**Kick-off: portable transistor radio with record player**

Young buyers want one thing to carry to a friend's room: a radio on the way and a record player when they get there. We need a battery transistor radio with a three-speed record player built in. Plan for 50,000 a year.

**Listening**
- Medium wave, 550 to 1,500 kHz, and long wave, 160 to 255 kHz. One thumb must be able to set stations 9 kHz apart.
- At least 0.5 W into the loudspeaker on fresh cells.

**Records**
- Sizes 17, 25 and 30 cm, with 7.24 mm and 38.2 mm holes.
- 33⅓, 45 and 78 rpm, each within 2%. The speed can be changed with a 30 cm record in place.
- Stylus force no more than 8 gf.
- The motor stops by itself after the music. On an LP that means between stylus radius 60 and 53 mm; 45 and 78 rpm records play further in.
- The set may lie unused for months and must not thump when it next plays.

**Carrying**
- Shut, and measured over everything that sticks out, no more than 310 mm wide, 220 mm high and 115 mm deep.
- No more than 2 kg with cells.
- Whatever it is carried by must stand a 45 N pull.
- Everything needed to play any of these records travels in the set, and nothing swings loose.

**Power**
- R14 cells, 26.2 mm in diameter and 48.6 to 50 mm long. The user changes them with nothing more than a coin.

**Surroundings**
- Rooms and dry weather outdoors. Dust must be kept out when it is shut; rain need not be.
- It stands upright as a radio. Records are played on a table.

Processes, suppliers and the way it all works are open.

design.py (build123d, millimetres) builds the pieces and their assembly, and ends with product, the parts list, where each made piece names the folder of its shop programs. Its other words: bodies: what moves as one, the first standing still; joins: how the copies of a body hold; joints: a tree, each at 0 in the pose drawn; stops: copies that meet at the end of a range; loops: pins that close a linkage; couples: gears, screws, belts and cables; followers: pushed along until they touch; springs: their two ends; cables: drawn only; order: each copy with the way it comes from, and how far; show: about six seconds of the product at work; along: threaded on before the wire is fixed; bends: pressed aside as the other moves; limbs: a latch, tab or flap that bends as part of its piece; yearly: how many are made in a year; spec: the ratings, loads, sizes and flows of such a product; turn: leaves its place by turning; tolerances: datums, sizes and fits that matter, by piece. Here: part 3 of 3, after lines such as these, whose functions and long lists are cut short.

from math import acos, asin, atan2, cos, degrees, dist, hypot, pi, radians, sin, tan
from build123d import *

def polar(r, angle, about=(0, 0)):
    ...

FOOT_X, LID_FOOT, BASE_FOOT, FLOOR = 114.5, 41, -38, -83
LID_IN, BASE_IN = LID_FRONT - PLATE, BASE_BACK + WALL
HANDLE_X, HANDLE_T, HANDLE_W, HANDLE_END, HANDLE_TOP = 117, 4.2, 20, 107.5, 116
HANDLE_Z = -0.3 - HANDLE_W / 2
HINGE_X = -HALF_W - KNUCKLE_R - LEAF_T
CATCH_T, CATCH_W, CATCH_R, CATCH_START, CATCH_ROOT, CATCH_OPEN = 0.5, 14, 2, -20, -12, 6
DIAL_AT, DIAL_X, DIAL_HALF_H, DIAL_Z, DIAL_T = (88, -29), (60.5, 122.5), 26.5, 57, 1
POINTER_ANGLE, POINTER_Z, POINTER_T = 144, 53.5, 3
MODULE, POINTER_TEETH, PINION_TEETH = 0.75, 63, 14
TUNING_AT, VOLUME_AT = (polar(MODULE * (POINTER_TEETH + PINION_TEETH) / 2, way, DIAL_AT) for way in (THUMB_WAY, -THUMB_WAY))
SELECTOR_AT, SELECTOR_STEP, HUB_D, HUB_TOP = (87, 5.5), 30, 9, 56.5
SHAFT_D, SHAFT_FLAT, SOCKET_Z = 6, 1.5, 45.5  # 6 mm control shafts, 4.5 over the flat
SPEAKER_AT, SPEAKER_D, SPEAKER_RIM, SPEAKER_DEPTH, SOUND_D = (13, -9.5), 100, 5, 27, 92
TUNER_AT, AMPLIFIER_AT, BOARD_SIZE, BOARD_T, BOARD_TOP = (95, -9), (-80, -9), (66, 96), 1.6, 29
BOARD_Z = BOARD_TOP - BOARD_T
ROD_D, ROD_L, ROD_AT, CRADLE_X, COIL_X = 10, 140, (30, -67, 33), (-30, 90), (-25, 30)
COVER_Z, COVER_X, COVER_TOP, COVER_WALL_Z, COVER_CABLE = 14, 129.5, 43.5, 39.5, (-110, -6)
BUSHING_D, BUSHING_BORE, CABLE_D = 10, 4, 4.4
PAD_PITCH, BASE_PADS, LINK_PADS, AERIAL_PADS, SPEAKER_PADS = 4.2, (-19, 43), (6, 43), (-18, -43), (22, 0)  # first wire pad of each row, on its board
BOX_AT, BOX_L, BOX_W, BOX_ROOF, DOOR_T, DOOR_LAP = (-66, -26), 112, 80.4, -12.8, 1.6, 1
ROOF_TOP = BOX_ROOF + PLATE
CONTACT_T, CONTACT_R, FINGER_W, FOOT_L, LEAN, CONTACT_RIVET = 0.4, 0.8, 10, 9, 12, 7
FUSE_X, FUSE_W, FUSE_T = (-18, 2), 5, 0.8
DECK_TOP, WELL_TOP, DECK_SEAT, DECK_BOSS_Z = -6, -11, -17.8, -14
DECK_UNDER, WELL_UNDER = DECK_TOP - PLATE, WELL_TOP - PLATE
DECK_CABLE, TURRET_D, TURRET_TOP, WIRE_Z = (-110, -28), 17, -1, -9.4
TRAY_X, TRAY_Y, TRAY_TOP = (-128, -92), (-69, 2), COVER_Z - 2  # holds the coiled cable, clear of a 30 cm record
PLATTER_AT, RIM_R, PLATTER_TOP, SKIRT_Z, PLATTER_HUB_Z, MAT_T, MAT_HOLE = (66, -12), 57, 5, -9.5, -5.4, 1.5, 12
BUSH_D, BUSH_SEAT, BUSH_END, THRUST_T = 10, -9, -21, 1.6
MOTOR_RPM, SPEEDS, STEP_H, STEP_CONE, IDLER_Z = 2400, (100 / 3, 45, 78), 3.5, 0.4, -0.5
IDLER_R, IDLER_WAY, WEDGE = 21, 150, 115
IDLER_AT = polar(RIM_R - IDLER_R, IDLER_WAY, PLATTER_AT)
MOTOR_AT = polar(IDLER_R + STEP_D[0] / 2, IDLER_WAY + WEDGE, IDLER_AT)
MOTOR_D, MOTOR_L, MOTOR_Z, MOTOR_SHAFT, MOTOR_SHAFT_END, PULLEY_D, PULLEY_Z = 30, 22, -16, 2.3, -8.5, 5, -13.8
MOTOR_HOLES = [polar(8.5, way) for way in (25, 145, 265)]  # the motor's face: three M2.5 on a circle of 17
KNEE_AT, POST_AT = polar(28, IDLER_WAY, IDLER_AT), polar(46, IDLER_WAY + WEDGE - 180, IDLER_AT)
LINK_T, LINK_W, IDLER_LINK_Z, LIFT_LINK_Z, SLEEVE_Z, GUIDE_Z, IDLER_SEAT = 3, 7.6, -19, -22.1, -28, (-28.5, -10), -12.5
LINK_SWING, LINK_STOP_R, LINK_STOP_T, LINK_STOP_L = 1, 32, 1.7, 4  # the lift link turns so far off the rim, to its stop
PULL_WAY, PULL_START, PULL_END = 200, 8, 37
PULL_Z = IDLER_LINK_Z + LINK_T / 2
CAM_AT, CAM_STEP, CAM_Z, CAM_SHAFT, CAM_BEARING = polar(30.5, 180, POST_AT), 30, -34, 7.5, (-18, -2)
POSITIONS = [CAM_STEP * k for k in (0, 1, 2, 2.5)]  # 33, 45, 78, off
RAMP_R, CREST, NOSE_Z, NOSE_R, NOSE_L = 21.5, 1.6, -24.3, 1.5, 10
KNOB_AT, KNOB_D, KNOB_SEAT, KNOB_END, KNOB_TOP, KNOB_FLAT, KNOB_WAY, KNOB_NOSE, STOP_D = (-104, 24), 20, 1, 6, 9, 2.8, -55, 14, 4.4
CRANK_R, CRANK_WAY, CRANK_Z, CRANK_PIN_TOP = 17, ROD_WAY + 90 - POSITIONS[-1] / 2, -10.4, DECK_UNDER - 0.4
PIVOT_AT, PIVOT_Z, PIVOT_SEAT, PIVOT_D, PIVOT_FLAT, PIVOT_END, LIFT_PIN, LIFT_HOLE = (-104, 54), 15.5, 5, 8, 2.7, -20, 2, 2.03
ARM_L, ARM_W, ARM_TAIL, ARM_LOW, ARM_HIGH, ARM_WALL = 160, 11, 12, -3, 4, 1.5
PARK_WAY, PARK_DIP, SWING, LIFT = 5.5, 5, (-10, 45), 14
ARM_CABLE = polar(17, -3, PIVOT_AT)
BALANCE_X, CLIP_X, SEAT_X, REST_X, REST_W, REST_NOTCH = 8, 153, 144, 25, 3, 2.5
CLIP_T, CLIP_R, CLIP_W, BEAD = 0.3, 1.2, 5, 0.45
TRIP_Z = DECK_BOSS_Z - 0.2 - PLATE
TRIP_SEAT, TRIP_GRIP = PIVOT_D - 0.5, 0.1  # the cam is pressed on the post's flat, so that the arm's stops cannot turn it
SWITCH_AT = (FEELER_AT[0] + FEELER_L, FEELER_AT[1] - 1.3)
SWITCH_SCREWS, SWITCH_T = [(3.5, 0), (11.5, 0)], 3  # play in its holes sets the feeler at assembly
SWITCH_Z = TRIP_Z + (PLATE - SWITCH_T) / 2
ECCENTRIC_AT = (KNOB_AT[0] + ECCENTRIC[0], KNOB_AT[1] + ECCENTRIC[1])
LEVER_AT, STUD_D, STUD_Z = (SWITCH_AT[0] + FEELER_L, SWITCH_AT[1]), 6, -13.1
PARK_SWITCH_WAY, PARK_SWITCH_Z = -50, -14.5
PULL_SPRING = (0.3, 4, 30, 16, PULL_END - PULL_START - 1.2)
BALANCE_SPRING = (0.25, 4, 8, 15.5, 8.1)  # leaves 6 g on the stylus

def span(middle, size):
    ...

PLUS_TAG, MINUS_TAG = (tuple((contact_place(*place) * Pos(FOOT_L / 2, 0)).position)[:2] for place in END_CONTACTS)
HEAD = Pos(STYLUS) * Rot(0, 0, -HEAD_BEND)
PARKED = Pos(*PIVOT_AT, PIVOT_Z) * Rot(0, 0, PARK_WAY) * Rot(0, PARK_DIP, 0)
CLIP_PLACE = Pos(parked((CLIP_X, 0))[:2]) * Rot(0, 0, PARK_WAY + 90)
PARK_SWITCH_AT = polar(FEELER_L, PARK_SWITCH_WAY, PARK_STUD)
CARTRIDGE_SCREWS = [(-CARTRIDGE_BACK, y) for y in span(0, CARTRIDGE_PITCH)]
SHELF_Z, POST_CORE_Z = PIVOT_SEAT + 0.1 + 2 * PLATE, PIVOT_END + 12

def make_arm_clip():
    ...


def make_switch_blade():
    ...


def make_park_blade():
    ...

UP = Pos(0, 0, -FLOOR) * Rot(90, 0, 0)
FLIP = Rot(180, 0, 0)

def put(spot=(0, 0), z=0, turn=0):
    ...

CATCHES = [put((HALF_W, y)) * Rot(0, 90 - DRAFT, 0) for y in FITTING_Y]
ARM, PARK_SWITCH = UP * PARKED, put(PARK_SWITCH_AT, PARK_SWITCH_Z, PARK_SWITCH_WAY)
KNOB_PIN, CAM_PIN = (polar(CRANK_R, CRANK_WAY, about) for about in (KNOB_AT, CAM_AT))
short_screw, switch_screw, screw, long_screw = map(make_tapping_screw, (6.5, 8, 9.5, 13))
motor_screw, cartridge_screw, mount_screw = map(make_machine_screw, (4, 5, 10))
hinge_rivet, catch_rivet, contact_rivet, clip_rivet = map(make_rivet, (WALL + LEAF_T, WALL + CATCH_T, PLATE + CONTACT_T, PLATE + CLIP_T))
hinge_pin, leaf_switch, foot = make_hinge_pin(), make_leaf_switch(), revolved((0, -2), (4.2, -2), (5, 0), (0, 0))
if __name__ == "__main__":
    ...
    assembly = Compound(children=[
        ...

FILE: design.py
        *[ARM * HEAD * Pos(*spot, ARM_HIGH) * cartridge_screw for spot in CARTRIDGE_SCREWS],  # Cartridge screw
        put(z=WELL_TOP) * CLIP_PLACE * make_arm_clip(),  # Arm clip-1
        put(z=WELL_TOP + CLIP_T) * CLIP_PLACE * clip_rivet,  # Clip rivet-1
        put(SWITCH_AT, SWITCH_Z) * leaf_switch,  # Motor switch-1
        put(SWITCH_AT, SWITCH_Z) * make_switch_blade(),  # Switch blade-1
        PARK_SWITCH * leaf_switch,  # Park switch-1

        PARK_SWITCH * make_park_blade(),  # Park blade-1
        *[place * Pos(spot) * FLIP * switch_screw for place in (put(SWITCH_AT, SWITCH_Z), PARK_SWITCH) for spot in SWITCH_SCREWS],  # Switch screw
    ])


def at(spot, z):
    """A point of the set as it stands."""
    return [spot[0], -z, spot[1] - FLOOR]


def copies(name, first, last=None):
    return [f"{name}-{k}" for k in (range(first, last + 1) if last else range(1, first + 1))]


def made(material, finish, *names, **more):
    return {name: {"folder": name.lower().replace(" ", "_"), "material": material, "finish": finish, **more} for name in names}


def bought(what, *names, **more):
    return {name: {"bought": what, **more} for name in names}


def hinge(name, on, moves, spot, z, **more):
    return {"name": name, "type": "hinge", "on": on, "moves": moves, "at": at(spot, z), "axis": FRONT, **more}


def step(way, travel, *names):
    return {"put": list(names), "from": way, "travel": travel}


def group(name, *steps):
    return {"group": name, "steps": list(steps)}

def pad(board, row, k):
    """Where a wire leaves the k-th pad of a row, on the solder side."""
    return [("lid", board[0] + row[0] + k * PAD_PITCH, board[1] + row[1], z) for z in (BOARD_Z, BOARD_Z - 4)]


def wire(colour, *points, d=1.2):
    """An insulated wire through points of (body, x, y, z)."""
    spots = [Vector(at((x, y), z)) for _, x, y, z in points]
    ways = [(b - a).normalized() for a, b in zip(spots[:1] + spots, spots[1:] + spots[-1:])]
    return {"d": d, "finish": f"{colour} plastic", "through": [[point[0], list(spot), list(way)] for point, spot, way in zip(points, spots, ways)]}


def cable(x=0, y=0):
    """The sheathed cable, 250 free: out of the deck's strain relief, round the tray and into the cover's."""
    middle, ways = (sum(TRAY_X) / 2, sum(TRAY_Y) / 2), range(-45, 540, 45)
    coil = [("base", middle[0] + 12.5 * cos(radians(a)), middle[1] + 28 * sin(radians(a)), a / 75 - 2) for a in ways]
    path = [*[("base", *DECK_CABLE, z) for z in (-7, -2, 2)], ("base", middle[0], middle[1] - 6, 7), ("base", middle[0], middle[1] - 20, 1), *coil,
            ("lid", COVER_CABLE[0] - 4, COVER_CABLE[1] - 12, 6), *[("lid", *COVER_CABLE, z) for z in (11, 16, 20)]]
    return [(body, u + x, v + y, z + x) for body, u, v, z in path]


def core(k):
    """The k-th core of the cable, from under the deck to the tuner board."""
    x, y = polar(1.03, 72 * k)
    return [("base", DECK_CABLE[0] + 8, DECK_CABLE[1] + y, WIRE_Z), *cable(x, y), ("lid", -100, 16 + 1.3 * k, 21), ("lid", 50, 16 + 1.3 * k, 21), *pad(TUNER_AT, BASE_PADS, k)[::-1]]


def pickup_lead(y):
    in_arm = [PARKED * place for place in (HEAD * Pos(-22, 3 * y, -1), Pos(ARM_L, y, 0), Pos(ARM_L - 15, y, 0), Pos(32, y, 0))]
    return [*[("arm", *place.position) for place in in_arm], *[("base", ARM_CABLE[0], ARM_CABLE[1] + y, z) for z in (2, -7, -11)],
            ("base", -62, 50 + y, -13), ("base", -42 + y, 30, -13), ("base", -43 + y, 17, WIRE_Z), ("base", -80, -12 + y, WIRE_Z)]


def tag(place, y):
    """A solder tag at the back of a leaf switch."""
    return ("base", *(UP.inverse() * place * Pos(15, y, SWITCH_T / 2)).position)


def first(name):
    return {"put": [name]}


FRONT, BACK, LEFT, RIGHT, TOP = [0, -1, 0], [0, 1, 0], [-1, 0, 0], [1, 0, 0], [0, 0, 1]
OPEN = {"lid": 120}
RED, CREAM, WHITE, GREY = "#c4141e plastic", "#dcd0a2 plastic", "#ecebe8 plastic", "#b4b2ae plastic"
TAPPED = lambda spots, depth: [{"male": False, "d": 2.5, "pitch": 0.45, "from": [*spot, 0], "to": [*spot, -depth]} for spot in spots]
ARM_UP, LIFT_AXIS = list(Plane(ARM).z_dir), list(-Plane(ARM).y_dir)
PULL_FROM, PULL_TO = (at(polar(r, PULL_WAY, IDLER_AT), PULL_Z) for r in (PULL_START, PULL_START + PULL_SPRING[-1]))
BALANCE_AT = polar(BALANCE_X, PARK_WAY, PIVOT_AT)
TRIP_SWITCH = put(SWITCH_AT, SWITCH_Z)
GEARING = POINTER_TEETH / PINION_TEETH
LID_PIECES = ["Lid-1", "Grille panel-1", "Trim plate-1", "Trim strip-1", "Dust cloth-1", "Dial scale-1", "Dial centre-1", "Dial glass-1", "Speaker gasket-1", "Speaker-1", "Tuner board-1", "Amplifier board-1",
              "Selector switch-1", "Tuning capacitor-1", "Volume control-1", "Aerial-1", "Inner cover-1", "Cable grommet-1", *copies("Hinge leaf", 3, 4), *copies("Hinge rivet", 5, 8),
              *copies("Catch", 2), *copies("Catch rivet", 4), *copies("Speaker washer", 4), *copies("Speaker screw", 4), *copies("Board screw", 4), *copies("Cover screw", 4)]

product = {
    "name": "Portable transistor radio with record player",
    "yearly": 50000,
    "pieces": {
        **made("HIPS", RED, "Lid"),
        **made("HIPS", CREAM, "Base", "Inner cover", "Deck"),
        **made("HIPS", CREAM, "Grille panel", set=True),
        **made("HIPS", WHITE, "Dial scale", "Dial centre"),
        **made("PS", "clear", "Dial glass"),
        **made("ABS", CREAM, "Battery door"),
        **made("ABS", GREY, "Handle", "Platter", "Pickup arm", "Speed knob"),
        **made("ABS", RED, "Adaptor"),
        **made("acetal (POM)", "#a89868 plastic", "Pointer wheel"),
        **made("PA6", GREY, "Tuning wheel", "Volume wheel", "Idler hub", "Speed cam", "Switch lever"),
        **made("acetal (POM)", WHITE, "Idler link", "Lift link", "Arm post", "Trip cam", "Speed crank"),
        **made("zinc", "chrome", "Selector lever"),
        **made("aluminium 5052-H32", "#8e8c92 paint", "Trim plate", "Trim strip"),
        **made("fabric", "black fabric", "Dust cloth"),
        **made("foam", "black foam", "Speaker gasket"),
        **made("rubber NBR", "black rubber", "Mat", "Idler tyre"),
        **made("FR4", "green", "Tuner board", "Amplifier board"),
        **made("steel DC01", "nickel", "Hinge leaf"),
        **made("steel DC01", "zinc steel", "Motor plate", "Speed link"),
        **made("stainless spring steel 301", "stainless steel", "Catch", "Arm clip", flexible=True),
        **made("phosphor bronze", "nickel", "End contact", "Bridge contact", flexible=True),
        **made("free-cutting steel 11SMnPb30", "nickel", "Spindle"),
        **made("cold-heading steel C10C", "nickel", "Idler pin", "Knee pin", "Link post", "Hinge pin"),
        **made("brass C360", "brass", "Pulley"),
        **made("spring steel", "steel", "Lift spring", "Idler spring", "Balance spring"),
        **bought("TAPPING 2.9x6.5", "Speaker screw", "Lever screw"),
        **bought("TAPPING 2.9x8", "Switch screw"),
        **bought("TAPPING 2.9x9.5", "Board screw", "Cover screw", "Knob screw", "Trip screw", "Cam screw"),
        **bought("TAPPING 2.9x13", "Deck screw"),
        **bought("ISO7045 M2.5x4", "Motor screw"),
        **bought("ISO7045 M2.5x10", "Mount screw"),
        **bought("ISO10511 M2.5", "Mount nut"),
        **bought("ISO7045 M2.5x5", "Cartridge screw"),
        **bought("ISO4026 M2.5x3", "Set screw"),
        # The rivets are semi-tubular, so that they do not swell in the plastic
        **bought("RIVET 2x3", "Hinge rivet"),
        **bought("RIVET 2x2.7", "Catch rivet"),
        **bought("RIVET 2x2.4", "Contact rivet"),
        **bought("RIVET 2x2.3", "Clip rivet"),
        **bought("ISO4035 M10x0.75", "Bush nut"),
        **bought("FOOT 10x2", "Rubber foot"),
        **bought("DIN6799 3.2", "Pin clip"),
        **bought("DIN6799 5", "Spindle clip"),
        **bought("NYLON M6", "Thrust washer"),
        **bought("oval-point slotted set screw M3 x 10", "Height screw", material="steel", finish="steel",
                 threads=[{"male": True, "d": 2 * NOSE_R, "pitch": -0.5, "from": [0, 0, NOSE_R], "to": [0, 0, NOSE_L]}]),
        **bought("ISO2338 2x12", "Lift pin"),
        **bought("DIN 9021 wide washer M3", "Speaker washer", "Pivot washer", material="steel", finish="zinc steel"),
        **bought("panel bearing for 6 mm shafts, M10 x 0.75 x 12, with silicone grease", "Bush", material="brass", finish="brass",
                 threads=[{"male": True, "d": BUSH_D, "pitch": 0.75, "from": [0, 0, BUSH_SEAT], "to": [0, 0, BUSH_END]}]),
        **bought("push-in rubber bumper 7.6 x 4 for a 4.8 hole", "Adaptor peg", material="rubber", finish="black rubber"),
        **bought("flanged grommet sleeve 2.6 x 3.5 x 5", "Motor sleeve", material="brass", finish="brass"),
        **bought("rubber grommet for a 5.5 hole", "Motor grommet", material="rubber", finish="black rubber"),
        **bought("snap-in strain-relief cable clamp for a 10 hole and a 4.4 cable, holds 150 N", "Cable grommet", material="nylon", finish="black plastic"),
        **bought("R14 (C) zinc-carbon cell 1.5 V", "Cell", finish="blue paint", grams=48),
        **bought("resettable strap fuse, holds 0.7 A, 15 V", "Fuse", finish="nickel", grams=0.3),
        **bought("loudspeaker 100 mm 8 ohm 1 W", "Speaker", finish="black paint", grams=170),
        **bought("ferrite rod aerial 10 x 140 with MW and LW coils, 310 uH and 2.8 mH in all", "Aerial", finish="dark grey paint", grams=58),
        **bought("rotary wafer switch, 4 poles, 3 positions of 30 degrees, with detent", "Selector switch", "Selector shaft", finish="black plastic", grams=7),
        **bought("two-gang tuning capacitor 266 pF with trimmers", "Tuning capacitor", "Capacitor shaft", finish="white plastic", grams=6),
        **bought("potentiometer 100k log with on-off switch 1 A", "Volume control", "Volume shaft", finish="steel", grams=5),
        **bought("governed DC motor 9 V 0.4 W 2400 rpm", "Motor", finish="steel", grams=55, threads=TAPPED(MOTOR_HOLES, 3.5)),
        **bought("governed DC motor 9 V 0.4 W 2400 rpm", "Motor shaft", finish="steel"),
        **bought("crystal pickup cartridge with two styli", "Cartridge", finish="black plastic", grams=4, threads=TAPPED(CARTRIDGE_SCREWS, 3.5)),
        **bought("leaf switch, normally closed, opens at 0.6 mm and 0.1 N, 0.5 A", "Motor switch", finish="black plastic", grams=1),
        **bought("leaf switch, normally closed, opens at 0.6 mm and 0.1 N, 0.5 A", "Switch blade", finish="bronze", grams=0.3),
        **bought("leaf switch with push stud, normally closed, opens at 0.6 mm and 0.1 N, 0.5 A", "Park switch", finish="black plastic", grams=1),
        **bought("leaf switch with push stud, normally closed, opens at 0.6 mm and 0.1 N, 0.5 A", "Park blade", finish="bronze", grams=0.3),
    },
    "bodies": {
        "base": ["Base-1"],
        "lid": LID_PIECES,
        "selector": ["Selector lever-1", "Selector shaft-1", "Set screw-1"],
        "tuning wheel": ["Tuning wheel-1"],
        "pointer": ["Pointer wheel-1", "Capacitor shaft-1"],
        "volume wheel": ["Volume wheel-1", "Volume shaft-1"],
        "rotor": ["Motor shaft-1", "Pulley-1"],
        "speed knob": ["Speed crank-1", "Speed knob-1", "Knob screw-1"],
        "speed link": ["Speed link-1"],
        "speed cam": ["Speed cam-1", "Pivot washer-1", "Cam screw-1"],
        "switch lever": ["Switch lever-1", "Motor switch-1", *copies("Switch screw", 2)],
        "lift link": ["Lift link-1", "Height screw-1"],
        "idler link": ["Idler link-1", "Idler pin-1", "Knee pin-1", *copies("Pin clip", 2)],
        "idler": ["Idler hub-1", "Idler tyre-1"],
        "platter": ["Platter-1", "Mat-1", "Spindle-1", "Spindle clip-1"],
        "arm post": ["Arm post-1", "Trip cam-1", "Trip screw-1", "Lift pin-1"],
        "arm": ["Pickup arm-1", "Cartridge-1", *copies("Cartridge screw", 2)],
        "switch blade": ["Switch blade-1"],
        "park blade": ["Park blade-1"],
    },
    "joins": [
        ["Grille panel-1", "Lid-1", "stake"], ["Battery door-1", "Base-1", "snap"], ["Dial scale-1", "Grille panel-1", "snap"],
        ["Cable grommet-1", "Inner cover-1", "snap"], ["Cable grommet-2", "Deck-1", "snap"],
        ["Rubber foot-1", "Battery door-1", "glue"], *[[name, "Base-1", "glue"] for name in copies("Rubber foot", 2, 4)],
        *[[name, "Grille panel-1", "glue"] for name in ("Trim plate-1", "Trim strip-1")],  # with an elastic glue
        *[[name, "Dial glass-1", "glue"] for name in ("Dial scale-1", "Dial centre-1")],
        *[[name, "Lid-1", "glue"] for name in ("Dust cloth-1", "Speaker gasket-1", "Aerial-1")],
        *[[name, "Tuner board-1", "solder"] for name in ("Selector switch-1", "Tuning capacitor-1", "Volume control-1")],
        ["Fuse-1", "End contact-1", "solder"],
        # Flats drive these two wheels; the dial shuts the first in, and that one the second.
        ["Pointer wheel-1", "Capacitor shaft-1", "press"], ["Volume wheel-1", "Volume shaft-1", "press"],
        ["Adaptor-1", "Adaptor peg-1", "press"],  # the rubber grips it, and it pulls off by hand
        *[[name, "Motor-1", "glue"] for name in copies("Motor screw", 3)],  # thread lock
        ["Mat-1", "Platter-1", "glue"], ["Pulley-1", "Motor shaft-1", "press"], ["Idler tyre-1", "Idler hub-1", "overmould"], ["Lift pin-1", "Arm post-1", "press"],
        ["Trip cam-1", "Arm post-1", "press"],
        # These pins are knurled where they sit.
        ["Spindle-1", "Platter-1", "press"], ["Link post-1", "Deck-1", "press"], ["Idler pin-1", "Idler link-1", "press"], ["Knee pin-1", "Idler link-1", "press"],
        *[[f"Hinge pin-{k}", f"Hinge leaf-{k}", "press"] for k in (1, 2)],
    ],
    "joints": [
        # The catches hold the lid shut. For records the set lies on its back, and the lid is slid off its pins and stood beside it
        hinge("lid", "base", "lid", (HINGE_X, 0), 0, axis=[0, 0, -1], range=[0, 180], after={"catch 1": CATCH_OPEN, "catch 2": CATCH_OPEN}, holds_by=["Catch-1", "Base-1"]),
        hinge("selector", "lid", "selector", SELECTOR_AT, SOCKET_Z, range=[-2 * SELECTOR_STEP, 0], holds_by=["Selector shaft-1", "Selector switch-1"]),
        hinge("tuning", "lid", "tuning wheel", TUNING_AT, LID_IN, range=[GEARING * (POINTER_ANGLE - 180), GEARING * POINTER_ANGLE]),
        hinge("pointer", "lid", "pointer", DIAL_AT, SOCKET_Z, range=[-POINTER_ANGLE, 180 - POINTER_ANGLE], holds_by=["Capacitor shaft-1", "Tuning capacitor-1"]),
        hinge("volume", "lid", "volume wheel", VOLUME_AT, SOCKET_Z, range=[-300, 0], holds_by=["Volume shaft-1", "Volume control-1"]),
        hinge("motor", "base", "rotor", MOTOR_AT, MOTOR_Z),
        hinge("speed", "base", "speed knob", KNOB_AT, DECK_UNDER, range=[0, POSITIONS[-1]], holds_by=["Height screw-1", "Speed cam-1"]),
        hinge("link", "speed knob", "speed link", KNOB_PIN, CRANK_Z + 1),
        hinge("cam", "base", "speed cam", CAM_AT, DECK_UNDER),
        hinge("lever", "base", "switch lever", LEVER_AT, CRANK_Z),
        hinge("carrier", "base", "lift link", POST_AT, LIFT_LINK_Z, type="turn-slide", range={"slide": [-2 * STEP_H - 0.2, CREST], "turn": [-2, LINK_SWING]}),
        hinge("knee", "lift link", "idler link", KNEE_AT, LIFT_LINK_Z, range=[-2, 6]),
        hinge("idler", "idler link", "idler", IDLER_AT, IDLER_Z),
        hinge("platter", "base", "platter", PLATTER_AT, BUSH_SEAT),
        # The clip holds the arm for carrying; between records its notch sits on the outer rest
        hinge("swing", "base", "arm post", PIVOT_AT, 0, range=list(SWING), after={**OPEN, "lift": LIFT}, holds_by=["Arm clip-1", "Pickup arm-1"]),
        hinge("lift", "arm post", "arm", PIVOT_AT, PIVOT_Z, axis=LIFT_AXIS, range=[0, LIFT], after=OPEN, holds_by=["Arm clip-1", "Pickup arm-1"]),
        hinge("blade", "switch lever", "switch blade", SWITCH_AT, SWITCH_Z + SWITCH_T / 2, range=[0, 7]),
        hinge("park", "base", "park blade", PARK_SWITCH_AT, PARK_SWITCH_Z + SWITCH_T / 2, axis=list(Plane(PARK_SWITCH).y_dir), range=[0, 4]),
    ],
    "loops": [
        {"between": ["speed link", "speed cam"], "at": at(CAM_PIN, CRANK_Z + 1), "axis": FRONT},
        {"between": ["switch lever", "speed knob"], "type": "slot", "along": RIGHT, "at": at(ECCENTRIC_AT, CRANK_Z + 1), "axis": FRONT},
    ],
    "bends": [["Arm clip-1", "Pickup arm-1"]],
    "limbs": [{"name": f"catch {k}", "of": f"Catch-{k}", "box": [[CATCH_ROOT, -CATCH_W, -1], [20, CATCH_W, 6]], "at": list((place * Pos(CATCH_ROOT, 0)).position), "axis": [0, 0, -1], "range": [0, CATCH_OPEN]} for k, place in enumerate(CATCHES, 1)],
    "stops": [
        {"joint": "lid", "at": 0, "between": ["Lid-1", "Base-1"]},
        *[{"joint": "speed", "at": end, "between": ["Speed knob-1", "Deck-1"]} for end in (0, POSITIONS[-1])],
        {"joint": "carrier.turn", "at": LINK_SWING, "between": ["Lift link-1", "Deck-1"]},
        *[{"joint": "swing", "at": end, "between": ["Trip cam-1", "Deck-1"]} for end in SWING],
        {"joint": "lift", "at": 0, "between": ["Pickup arm-1", "Deck-1"]}, {"joint": "lift", "at": LIFT, "between": ["Pickup arm-1", "Arm post-1"]},
    ],
    "couples": [
        {"follows": "pointer", "drive": "tuning", "ratio": -1 / GEARING, "between": ["Pointer wheel-1", "Tuning wheel-1"]},
        # The ratio is that of the 33 step; the other steps give 45 and 78, and the off position none
        {"follows": "idler", "drive": "motor", "friction": True, "between": ["Idler tyre-1", "Pulley-1"]},
        # The idler rolls inside the rim, so both turn the same way.
        {"follows": "platter", "drive": "idler", "friction": True, "ratio": IDLER_R / RIM_R, "between": ["Platter-1", "Idler tyre-1"]},
    ],
    "followers": [
        {"joint": "carrier.slide", "between": ["Height screw-1", "Speed cam-1"], "toward": -1},
        {"joint": "carrier.turn", "between": ["Idler tyre-1", "Platter-1"], "toward": -1},
        # At each speed the tyre meets the pulley; between speeds and when off, the cam holds the link back.
        {"joint": "knee", "between": ["Idler tyre-1", "Pulley-1"], "toward": -1},
        {"joint": "knee", "between": ["Idler link-1", "Speed cam-1"], "toward": -1},
        {"joint": "blade", "between": ["Switch blade-1", "Trip cam-1"], "toward": -1},
        {"joint": "park", "between": ["Park blade-1", "Pickup arm-1"], "toward": 1},
    ],
    "springs": [
        {"copy": "Lift spring-1", "from": ["lift link", at(POST_AT, LIFT_LINK_Z + LINK_T)], "to": ["base", at(POST_AT, DECK_UNDER)]},
        {"copy": "Idler spring-1", "from": ["idler link", PULL_FROM], "to": ["base", PULL_TO]},  # its loops reach on through the link's eye and round the deck's hook
        {"copy": "Balance spring-1", "from": ["arm post", at(BALANCE_AT, SHELF_Z)], "to": ["arm", at(BALANCE_AT, SHELF_Z + BALANCE_SPRING[-1])]},
    ],
    "cables": [
        wire("grey", *cable(), d=CABLE_D),  # the sheath of the next five
        wire("red", ("base", PLUS_TAG[0] + FUSE_X[0], PLUS_TAG[1], ROOF_TOP + CONTACT_T + FUSE_T / 2), ("base", -60, -4, WIRE_Z), *core(0)),
        wire("black", ("base", *MINUS_TAG, ROOF_TOP + CONTACT_T), ("base", -98, -47, WIRE_Z), ("base", -92, -34, WIRE_Z), *core(1)),
        wire("orange", tag(TRIP_SWITCH, -2), ("base", -60, 21, -14), ("base", -61, 17, WIRE_Z), ("base", -82, -6, WIRE_Z), *core(2)),
        wire("white", *pickup_lead(0.7), *core(3)),  # with the grey one, a screened lead
        wire("grey", *pickup_lead(-0.7), *core(4)),
        wire("orange", tag(TRIP_SWITCH, 2), ("base", -56, 33, -22), ("base", -36, 25, -31), ("base", -16, 21, -34), ("base", -4, 18, -34), ("base", 1, 7, -34), ("base", 20, 5, -34), ("base", 50, 10, -34), ("base", 85, 18, -29), ("base", 118, 26, -20), tag(PARK_SWITCH, -2)),
        wire("orange", tag(PARK_SWITCH, 2), ("base", 122, 26, -22), ("base", 70, 4, -34), ("base", *polar(15, 20, MOTOR_AT), -34)),
        wire("black", ("base", *polar(15, 215, MOTOR_AT), -34), ("base", -2, -56, -28), ("base", -3, -59, -11), ("base", -12, -60, WIRE_Z), ("base", -100, -52, WIRE_Z), ("base", *MINUS_TAG, ROOF_TOP + CONTACT_T)),
        *[wire(colour, *pad(TUNER_AT, LINK_PADS, k), ("lid", 60, 27 + 1.3 * k, 19), ("lid", -40, 27 + 1.3 * k, 19), *pad(AMPLIFIER_AT, LINK_PADS, k)[::-1]) for k, colour in enumerate(("red", "black", "yellow"))],
        *[wire("blue", *pad(AMPLIFIER_AT, SPEAKER_PADS, k), ("lid", -35, SPEAKER_AT[1] + y, 22), ("lid", SPEAKER_AT[0] - 32.8, SPEAKER_AT[1] + y, 33)) for k, y in enumerate((-4, 4))],
        *[wire("green", *pad(TUNER_AT, AERIAL_PADS, k), ("lid", ROD_AT[0] + x + 6, ROD_AT[1] + 4, 21), ("lid", ROD_AT[0] + x, ROD_AT[1], ROD_AT[2] - ROD_D / 2 - 1.5))
          for k, x in enumerate((*span(COIL_X[0], 20), *span(COIL_X[1], 20)))],
    ],
    "order": [
        group("tuner", first("Tuner board-1"), step(FRONT, 30, "Selector switch-1", "Selector shaft-1"), step(FRONT, 30, "Tuning capacitor-1", "Capacitor shaft-1"), step(FRONT, 30, "Volume control-1", "Volume shaft-1")),
        group("cover", first("Inner cover-1"), step(BACK, 10, "Cable grommet-1")),
        group("dial", first("Dial glass-1"), step(BACK, 10, "Dial scale-1", "Dial centre-1")),

        group("radio", first("Lid-1"),
              step(LEFT, 20, *copies("Hinge leaf", 3, 4)), step(LEFT, 20, *copies("Hinge rivet", 5, 8)),
              step(RIGHT, 20, *copies("Catch", 2)), step(RIGHT, 20, *copies("Catch rivet", 4)),
              step(FRONT, 20, "Dust cloth-1"), step(FRONT, 30, "Grille panel-1"), step(FRONT, 20, "Trim plate-1", "Trim strip-1"),
              step(BACK, 60, "Speaker gasket-1"), step(BACK, 60, "Speaker-1"), step(BACK, 60, *copies("Speaker washer", 4)), step(BACK, 60, *copies("Speaker screw", 4)),
              step(BACK, 70, "@tuner"), step(BACK, 60, "Amplifier board-1", "Aerial-1"), step(BACK, 60, *copies("Board screw", 4)),
              step(FRONT, 30, "Tuning wheel-1", "Volume wheel-1"), step(FRONT, 30, "Pointer wheel-1"), step(FRONT, 20, "@dial"),
              step(FRONT, 30, "Selector lever-1"), step(list(Plane(put(turn=SELECTOR_STEP)).x_dir), 10, "Set screw-1"),
              step(BACK, 60, "@cover"), step(BACK, 60, *copies("Cover screw", 4))),
        group("motor", {"put": ["Motor-1", "Motor shaft-1"]}, step(FRONT, 20, "Pulley-1"), step(FRONT, 20, "Motor plate-1"), step(FRONT, 20, *copies("Motor screw", 3))),
        group("links", first("Idler link-1"), step(BACK, 25, "Idler pin-1"), step(FRONT, 20, "Knee pin-1"), step(BACK, 20, "Lift link-1"), step(LEFT, 12, "Pin clip-2"), step(FRONT, 15, "Height screw-1")),
        group("idler", first("Idler hub-1"), step(FRONT, 10, "Idler tyre-1")),  # the tyre is vulcanised on
        group("platter", first("Platter-1"), step(FRONT, 40, "Spindle-1"), step(FRONT, 20, "Mat-1")),
        group("arm", first("Pickup arm-1"), step([-v for v in ARM_UP], 20, "Cartridge-1"), step(ARM_UP, 15, *copies("Cartridge screw", 2))),
        group("deck", first("Deck-1"),
              step(FRONT, 30, "Bush-1", "Adaptor peg-1", "Arm clip-1", "Cable grommet-2", *copies("Motor grommet", 3)), step(FRONT, 20, "Clip rivet-1", "Adaptor-1", *copies("Motor sleeve", 3)),
              step(BACK, 20, "Bush nut-1"),
              step(BACK, 40, "@motor"), step(FRONT, 20, *copies("Mount screw", 3)), step(BACK, 30, *copies("Mount nut", 3)),
              step(FRONT, 45, "Link post-1"), step(BACK, 40, "Lift spring-1"), step(BACK, 40, "@links"), step(BACK, 30, "Idler spring-1"),
              step(BACK, 20, "Switch lever-1"), step(BACK, 20, "Pivot washer-2"), step(BACK, 20, "Lever screw-1"),
              step(BACK, 20, "Speed link-1"), step(BACK, 30, "Speed crank-1"), step(FRONT, 20, "Speed knob-1"), step(FRONT, 20, "Knob screw-1"),
              step(BACK, 40, "Speed cam-1"), step(FRONT, 20, "Pivot washer-1"), step(FRONT, 20, "Cam screw-1"),
              step(FRONT, 20, "@idler"), step(LEFT, 12, "Pin clip-1"),
              step(FRONT, 20, "Thrust washer-1"), step(FRONT, 40, "@platter"), step([0, 0, -1], 14, "Spindle clip-1"),
              step(FRONT, 40, "Arm post-1"), step(BACK, 20, "Trip cam-1"), step(BACK, 20, "Trip screw-1"),
              step(BACK, 20, "Motor switch-1", "Switch blade-1"), step(BACK, 20, "Park switch-1", "Park blade-1"), step(BACK, 20, *copies("Switch screw", 4)),
              step(FRONT, 20, "Balance spring-1"), step(FRONT, 30, "@arm"), step(LIFT_AXIS, 20, "Lift pin-1")),
        group("fused contact", first("End contact-1"), step(FRONT, 20, "Fuse-1")),
        first("Base-1"),
        step(LEFT, 20, *copies("Hinge leaf", 2)), step(LEFT, 20, *copies("Hinge rivet", 4)), step(TOP, 20, *copies("Hinge pin", 2)),
        step(FRONT, 40, "@fused contact"), step(FRONT, 40, "End contact-2", *copies("Bridge contact", 2)), step(FRONT, 30, *copies("Contact rivet", 8)),
        step(FRONT, 30, "Handle-1"), step(FRONT, 60, "@deck"), step(FRONT, 40, *copies("Deck screw", 6)),
        *[step(BACK, 40, name) for name in copies("Cell", 6)],
        {**step(BACK, 30, "Battery door-1"), "path": [[-4, 1, 0], [0, 30, 0]], "turn": {"at": at((BOX_AT[0] + BOX_L / 2 + DOOR_LAP, 0), BASE_IN), "axis": TOP, "angle": -12}},
        step(BACK, 10, *copies("Rubber foot", 4)),
        {**step(TOP, 30, "@radio"), "turn": {"at": at((HINGE_X, 0), 0), "axis": [0, 0, -1], "angle": 120}},
    ],
    "tolerances": {  # the seats of the trip cam and the lift pin stay tight at both limits
        "Arm post": {"features": [{"at": [-TRIP_SEAT / 2, 0, TRIP_Z], "size": "js11"}, *[{"at": [0, y, PIVOT_Z], "size": [-0.03, 0.035]} for y in span(0, ARM_W / 2)]]},
        "Trip cam": {"features": [{"at": [(TRIP_GRIP - TRIP_SEAT) / 2, 0, TRIP_Z], "size": "JS11"}]},
    },
    "spec": {
        "size": [268, 98, None], "grams": 1500,  # the case without handle and fittings
        "volts": 9, "watts": 1.5,
        "loads": [{"on": "Handle-1", "newtons": 45, "way": TOP, "at": at((0, HANDLE_TOP), HANDLE_Z)}],
        "work": [{"drive": "tuning", "by": "finger", "out": "pointer", "travel": 180, "newtons": 15}],
    },
    "show": [
        {"move": {"volume": -150, "selector": -SELECTOR_STEP}, "seconds": 0.6},
        {"move": {"tuning": 500}, "seconds": 0.9},
        {"move": {"selector": -2 * SELECTOR_STEP, "catch 1": CATCH_OPEN, "catch 2": CATCH_OPEN}, "seconds": 0.4},
        {"move": {"lid": 150}, "seconds": 1},
        {"move": {"lift": LIFT, "catch 1": 0, "catch 2": 0}, "seconds": 0.3},
        {"move": {"swing": 20}, "seconds": 0.4},
        {"move": {"lift": PARK_DIP}, "seconds": 0.3},
        {"move": {"motor": 6 * MOTOR_RPM * 2, "swing": -6}, "seconds": 2, "steady": True},
        {"move": {"speed": POSITIONS[-1]}, "seconds": 0.6},
    ],
}
